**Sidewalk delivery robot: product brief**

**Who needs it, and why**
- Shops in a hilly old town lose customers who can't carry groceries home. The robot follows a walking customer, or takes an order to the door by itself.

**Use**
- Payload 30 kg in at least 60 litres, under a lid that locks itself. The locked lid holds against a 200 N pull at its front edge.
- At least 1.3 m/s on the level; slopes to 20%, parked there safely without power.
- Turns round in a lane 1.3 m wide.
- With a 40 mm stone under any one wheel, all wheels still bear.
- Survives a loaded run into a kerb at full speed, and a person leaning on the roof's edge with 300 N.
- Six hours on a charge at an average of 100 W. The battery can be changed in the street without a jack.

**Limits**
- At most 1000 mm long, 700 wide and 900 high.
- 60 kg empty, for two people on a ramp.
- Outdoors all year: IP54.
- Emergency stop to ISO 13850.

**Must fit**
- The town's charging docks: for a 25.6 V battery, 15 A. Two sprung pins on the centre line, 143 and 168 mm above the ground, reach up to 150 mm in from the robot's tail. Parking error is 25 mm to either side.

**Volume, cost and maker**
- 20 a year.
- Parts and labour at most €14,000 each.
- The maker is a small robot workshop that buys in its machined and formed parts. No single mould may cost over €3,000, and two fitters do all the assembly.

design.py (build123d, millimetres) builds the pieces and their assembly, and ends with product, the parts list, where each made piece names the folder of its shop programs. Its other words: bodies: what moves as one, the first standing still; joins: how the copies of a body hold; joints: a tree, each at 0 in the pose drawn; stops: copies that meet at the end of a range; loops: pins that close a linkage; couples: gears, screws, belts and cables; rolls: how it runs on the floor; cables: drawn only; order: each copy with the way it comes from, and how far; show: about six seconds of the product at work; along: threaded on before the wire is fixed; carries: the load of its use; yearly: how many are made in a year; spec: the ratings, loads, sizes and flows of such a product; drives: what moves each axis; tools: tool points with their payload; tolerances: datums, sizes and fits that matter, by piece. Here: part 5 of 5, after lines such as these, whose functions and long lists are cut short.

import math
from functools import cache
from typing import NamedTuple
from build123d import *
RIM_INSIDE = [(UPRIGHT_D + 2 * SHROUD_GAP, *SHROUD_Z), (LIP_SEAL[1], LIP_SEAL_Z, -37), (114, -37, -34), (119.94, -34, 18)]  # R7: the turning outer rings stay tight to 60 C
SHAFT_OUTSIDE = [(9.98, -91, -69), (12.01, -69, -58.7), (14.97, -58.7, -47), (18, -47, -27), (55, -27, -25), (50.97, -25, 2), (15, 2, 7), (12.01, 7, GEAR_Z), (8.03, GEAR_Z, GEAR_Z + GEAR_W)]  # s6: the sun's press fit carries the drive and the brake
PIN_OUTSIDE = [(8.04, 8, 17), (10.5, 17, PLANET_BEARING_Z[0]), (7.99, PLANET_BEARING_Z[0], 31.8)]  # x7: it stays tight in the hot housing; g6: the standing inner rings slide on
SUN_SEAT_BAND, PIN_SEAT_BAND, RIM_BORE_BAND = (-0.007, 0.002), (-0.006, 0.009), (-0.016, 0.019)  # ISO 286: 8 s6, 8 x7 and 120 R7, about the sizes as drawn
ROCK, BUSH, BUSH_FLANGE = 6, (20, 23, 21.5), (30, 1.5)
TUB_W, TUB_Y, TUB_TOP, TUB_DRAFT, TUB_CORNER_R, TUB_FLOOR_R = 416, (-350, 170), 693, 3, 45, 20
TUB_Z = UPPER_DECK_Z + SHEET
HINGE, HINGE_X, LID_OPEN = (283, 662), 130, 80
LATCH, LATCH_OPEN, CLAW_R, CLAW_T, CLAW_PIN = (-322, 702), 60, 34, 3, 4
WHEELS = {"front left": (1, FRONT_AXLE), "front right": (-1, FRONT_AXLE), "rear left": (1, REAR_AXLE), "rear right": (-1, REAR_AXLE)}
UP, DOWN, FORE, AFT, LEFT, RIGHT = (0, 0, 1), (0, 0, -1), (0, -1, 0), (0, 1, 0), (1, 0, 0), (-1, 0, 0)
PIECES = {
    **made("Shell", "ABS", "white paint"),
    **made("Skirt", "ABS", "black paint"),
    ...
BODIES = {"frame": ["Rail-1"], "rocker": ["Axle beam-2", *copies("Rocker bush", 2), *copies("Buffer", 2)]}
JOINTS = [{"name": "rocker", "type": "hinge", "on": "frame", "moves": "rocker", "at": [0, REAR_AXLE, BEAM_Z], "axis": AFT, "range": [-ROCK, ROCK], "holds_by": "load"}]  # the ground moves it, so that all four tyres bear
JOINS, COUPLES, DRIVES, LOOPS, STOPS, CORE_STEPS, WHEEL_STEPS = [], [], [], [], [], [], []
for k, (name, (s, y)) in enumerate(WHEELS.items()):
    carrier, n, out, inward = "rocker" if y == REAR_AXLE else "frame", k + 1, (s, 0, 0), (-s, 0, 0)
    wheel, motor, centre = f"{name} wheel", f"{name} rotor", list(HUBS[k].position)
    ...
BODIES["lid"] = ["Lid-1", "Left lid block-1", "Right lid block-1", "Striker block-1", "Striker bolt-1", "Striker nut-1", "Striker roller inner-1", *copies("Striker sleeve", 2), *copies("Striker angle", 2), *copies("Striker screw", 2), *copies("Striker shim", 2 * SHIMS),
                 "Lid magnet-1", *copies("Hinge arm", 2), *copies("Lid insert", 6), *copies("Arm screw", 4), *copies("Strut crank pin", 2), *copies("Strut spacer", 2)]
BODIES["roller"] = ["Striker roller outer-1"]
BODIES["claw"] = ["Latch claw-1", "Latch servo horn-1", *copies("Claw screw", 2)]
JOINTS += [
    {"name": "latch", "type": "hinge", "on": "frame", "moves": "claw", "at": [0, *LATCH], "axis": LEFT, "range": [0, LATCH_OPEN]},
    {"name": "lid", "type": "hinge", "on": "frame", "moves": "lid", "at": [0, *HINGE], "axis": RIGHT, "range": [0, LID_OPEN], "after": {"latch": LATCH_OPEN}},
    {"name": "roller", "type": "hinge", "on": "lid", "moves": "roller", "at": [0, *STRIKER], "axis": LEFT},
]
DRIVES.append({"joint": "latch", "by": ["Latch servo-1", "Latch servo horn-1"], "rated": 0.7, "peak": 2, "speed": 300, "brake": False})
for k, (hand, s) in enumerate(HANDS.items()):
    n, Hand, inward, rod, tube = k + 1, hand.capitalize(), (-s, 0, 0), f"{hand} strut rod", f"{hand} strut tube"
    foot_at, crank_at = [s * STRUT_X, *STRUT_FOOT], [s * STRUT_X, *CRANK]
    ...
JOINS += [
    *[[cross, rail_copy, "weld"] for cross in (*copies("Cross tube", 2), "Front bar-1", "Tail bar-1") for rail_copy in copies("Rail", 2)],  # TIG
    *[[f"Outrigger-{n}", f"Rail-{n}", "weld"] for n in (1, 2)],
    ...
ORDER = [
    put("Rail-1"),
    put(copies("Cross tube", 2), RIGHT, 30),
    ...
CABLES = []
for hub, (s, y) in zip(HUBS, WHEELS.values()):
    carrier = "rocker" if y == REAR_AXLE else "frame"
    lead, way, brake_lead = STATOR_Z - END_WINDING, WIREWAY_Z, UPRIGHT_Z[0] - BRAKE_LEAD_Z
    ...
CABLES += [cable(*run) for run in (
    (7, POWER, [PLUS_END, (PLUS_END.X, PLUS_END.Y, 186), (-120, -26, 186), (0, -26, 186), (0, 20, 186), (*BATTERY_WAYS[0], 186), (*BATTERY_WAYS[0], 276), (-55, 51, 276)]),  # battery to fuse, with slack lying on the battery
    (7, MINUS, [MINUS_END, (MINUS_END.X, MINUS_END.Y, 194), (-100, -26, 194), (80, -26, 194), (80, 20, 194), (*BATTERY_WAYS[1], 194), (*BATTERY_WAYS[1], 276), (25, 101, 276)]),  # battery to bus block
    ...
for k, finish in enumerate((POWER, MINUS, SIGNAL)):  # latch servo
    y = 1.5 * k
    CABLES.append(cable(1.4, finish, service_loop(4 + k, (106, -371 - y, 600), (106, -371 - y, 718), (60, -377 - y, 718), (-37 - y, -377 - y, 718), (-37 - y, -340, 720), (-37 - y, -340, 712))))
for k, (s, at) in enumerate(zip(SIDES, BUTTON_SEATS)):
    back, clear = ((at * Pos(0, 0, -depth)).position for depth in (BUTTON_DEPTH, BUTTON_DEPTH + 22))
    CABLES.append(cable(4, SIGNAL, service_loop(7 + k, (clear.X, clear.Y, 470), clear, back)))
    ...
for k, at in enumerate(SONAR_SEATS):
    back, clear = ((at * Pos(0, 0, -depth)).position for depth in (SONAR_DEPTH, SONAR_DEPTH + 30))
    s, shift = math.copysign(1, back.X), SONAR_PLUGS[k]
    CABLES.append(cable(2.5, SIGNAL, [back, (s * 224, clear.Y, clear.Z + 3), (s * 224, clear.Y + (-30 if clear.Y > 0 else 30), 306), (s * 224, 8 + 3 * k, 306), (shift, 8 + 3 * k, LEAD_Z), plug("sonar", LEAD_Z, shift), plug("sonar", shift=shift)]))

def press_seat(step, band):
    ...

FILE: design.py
product = {
    "name": "MoBot sidewalk delivery robot",
    "yearly": 20,
    "pieces": PIECES,
    "bodies": BODIES,
    "joins": JOINS,
    "tolerances": {
        "Rotor shaft": press_seat(SHAFT_OUTSIDE[-1], SUN_SEAT_BAND),
        "Planet pin": press_seat(PIN_OUTSIDE[0], PIN_SEAT_BAND),
        "Rim": press_seat(RIM_INSIDE[-1], RIM_BORE_BAND),
    },
    "joints": JOINTS,
    "stops": [
        *STOPS,
        {"joint": "rocker", "at": -ROCK, "between": ["Buffer-1", "Rail-1"]},
        {"joint": "rocker", "at": ROCK, "between": ["Buffer-2", "Rail-2"]},
        {"joint": "lid", "at": 0, "between": ["Lid-1", "Left lid seal-1"]},
        {"joint": "lid", "at": LID_OPEN, "between": ["Hinge arm-1", "Left hinge block-1"]},
    ],
    "loops": LOOPS,
    "couples": COUPLES,
    "drives": DRIVES,
    "rolls": {"along": FORE, "wheels": [[f"{name} wheel", f"Tyre-{k + 1}"] for k, name in enumerate(WHEELS)]},
    "tools": [{"on": "Cargo tub-1", "at": [0, sum(TUB_Y) / 2, TUB_Z + 120], "payload_kg": 30}],
    "carries": [{"on": ["Cargo tub-1"], "newtons": 300}],
    "cables": CABLES,
    "order": ORDER,
    "show": [
        {"move": {"roll": 700}, "seconds": 1.6},
        {"move": {"latch": LATCH_OPEN}, "seconds": 0.3},
        {"move": {"lid": LID_OPEN}, "seconds": 1.2},
        {"light": True, "seconds": 0.5},
        {"move": {"lid": 0}, "seconds": 1},
        {"move": {"latch": 0}, "seconds": 0.3},
        {"move": {"roll": 0}, "seconds": 1.2},
    ],
    # The bay under the shell is sheltered but open below: IP54 rests on the wheel drives' seals, each bought unit's own case, and the body board's housing
    "spec": {"size": [615, 900, 780], "grams": 60000, "volts": 25.6, "watts": 100, "ip": 54, "run_hours": 6},
}
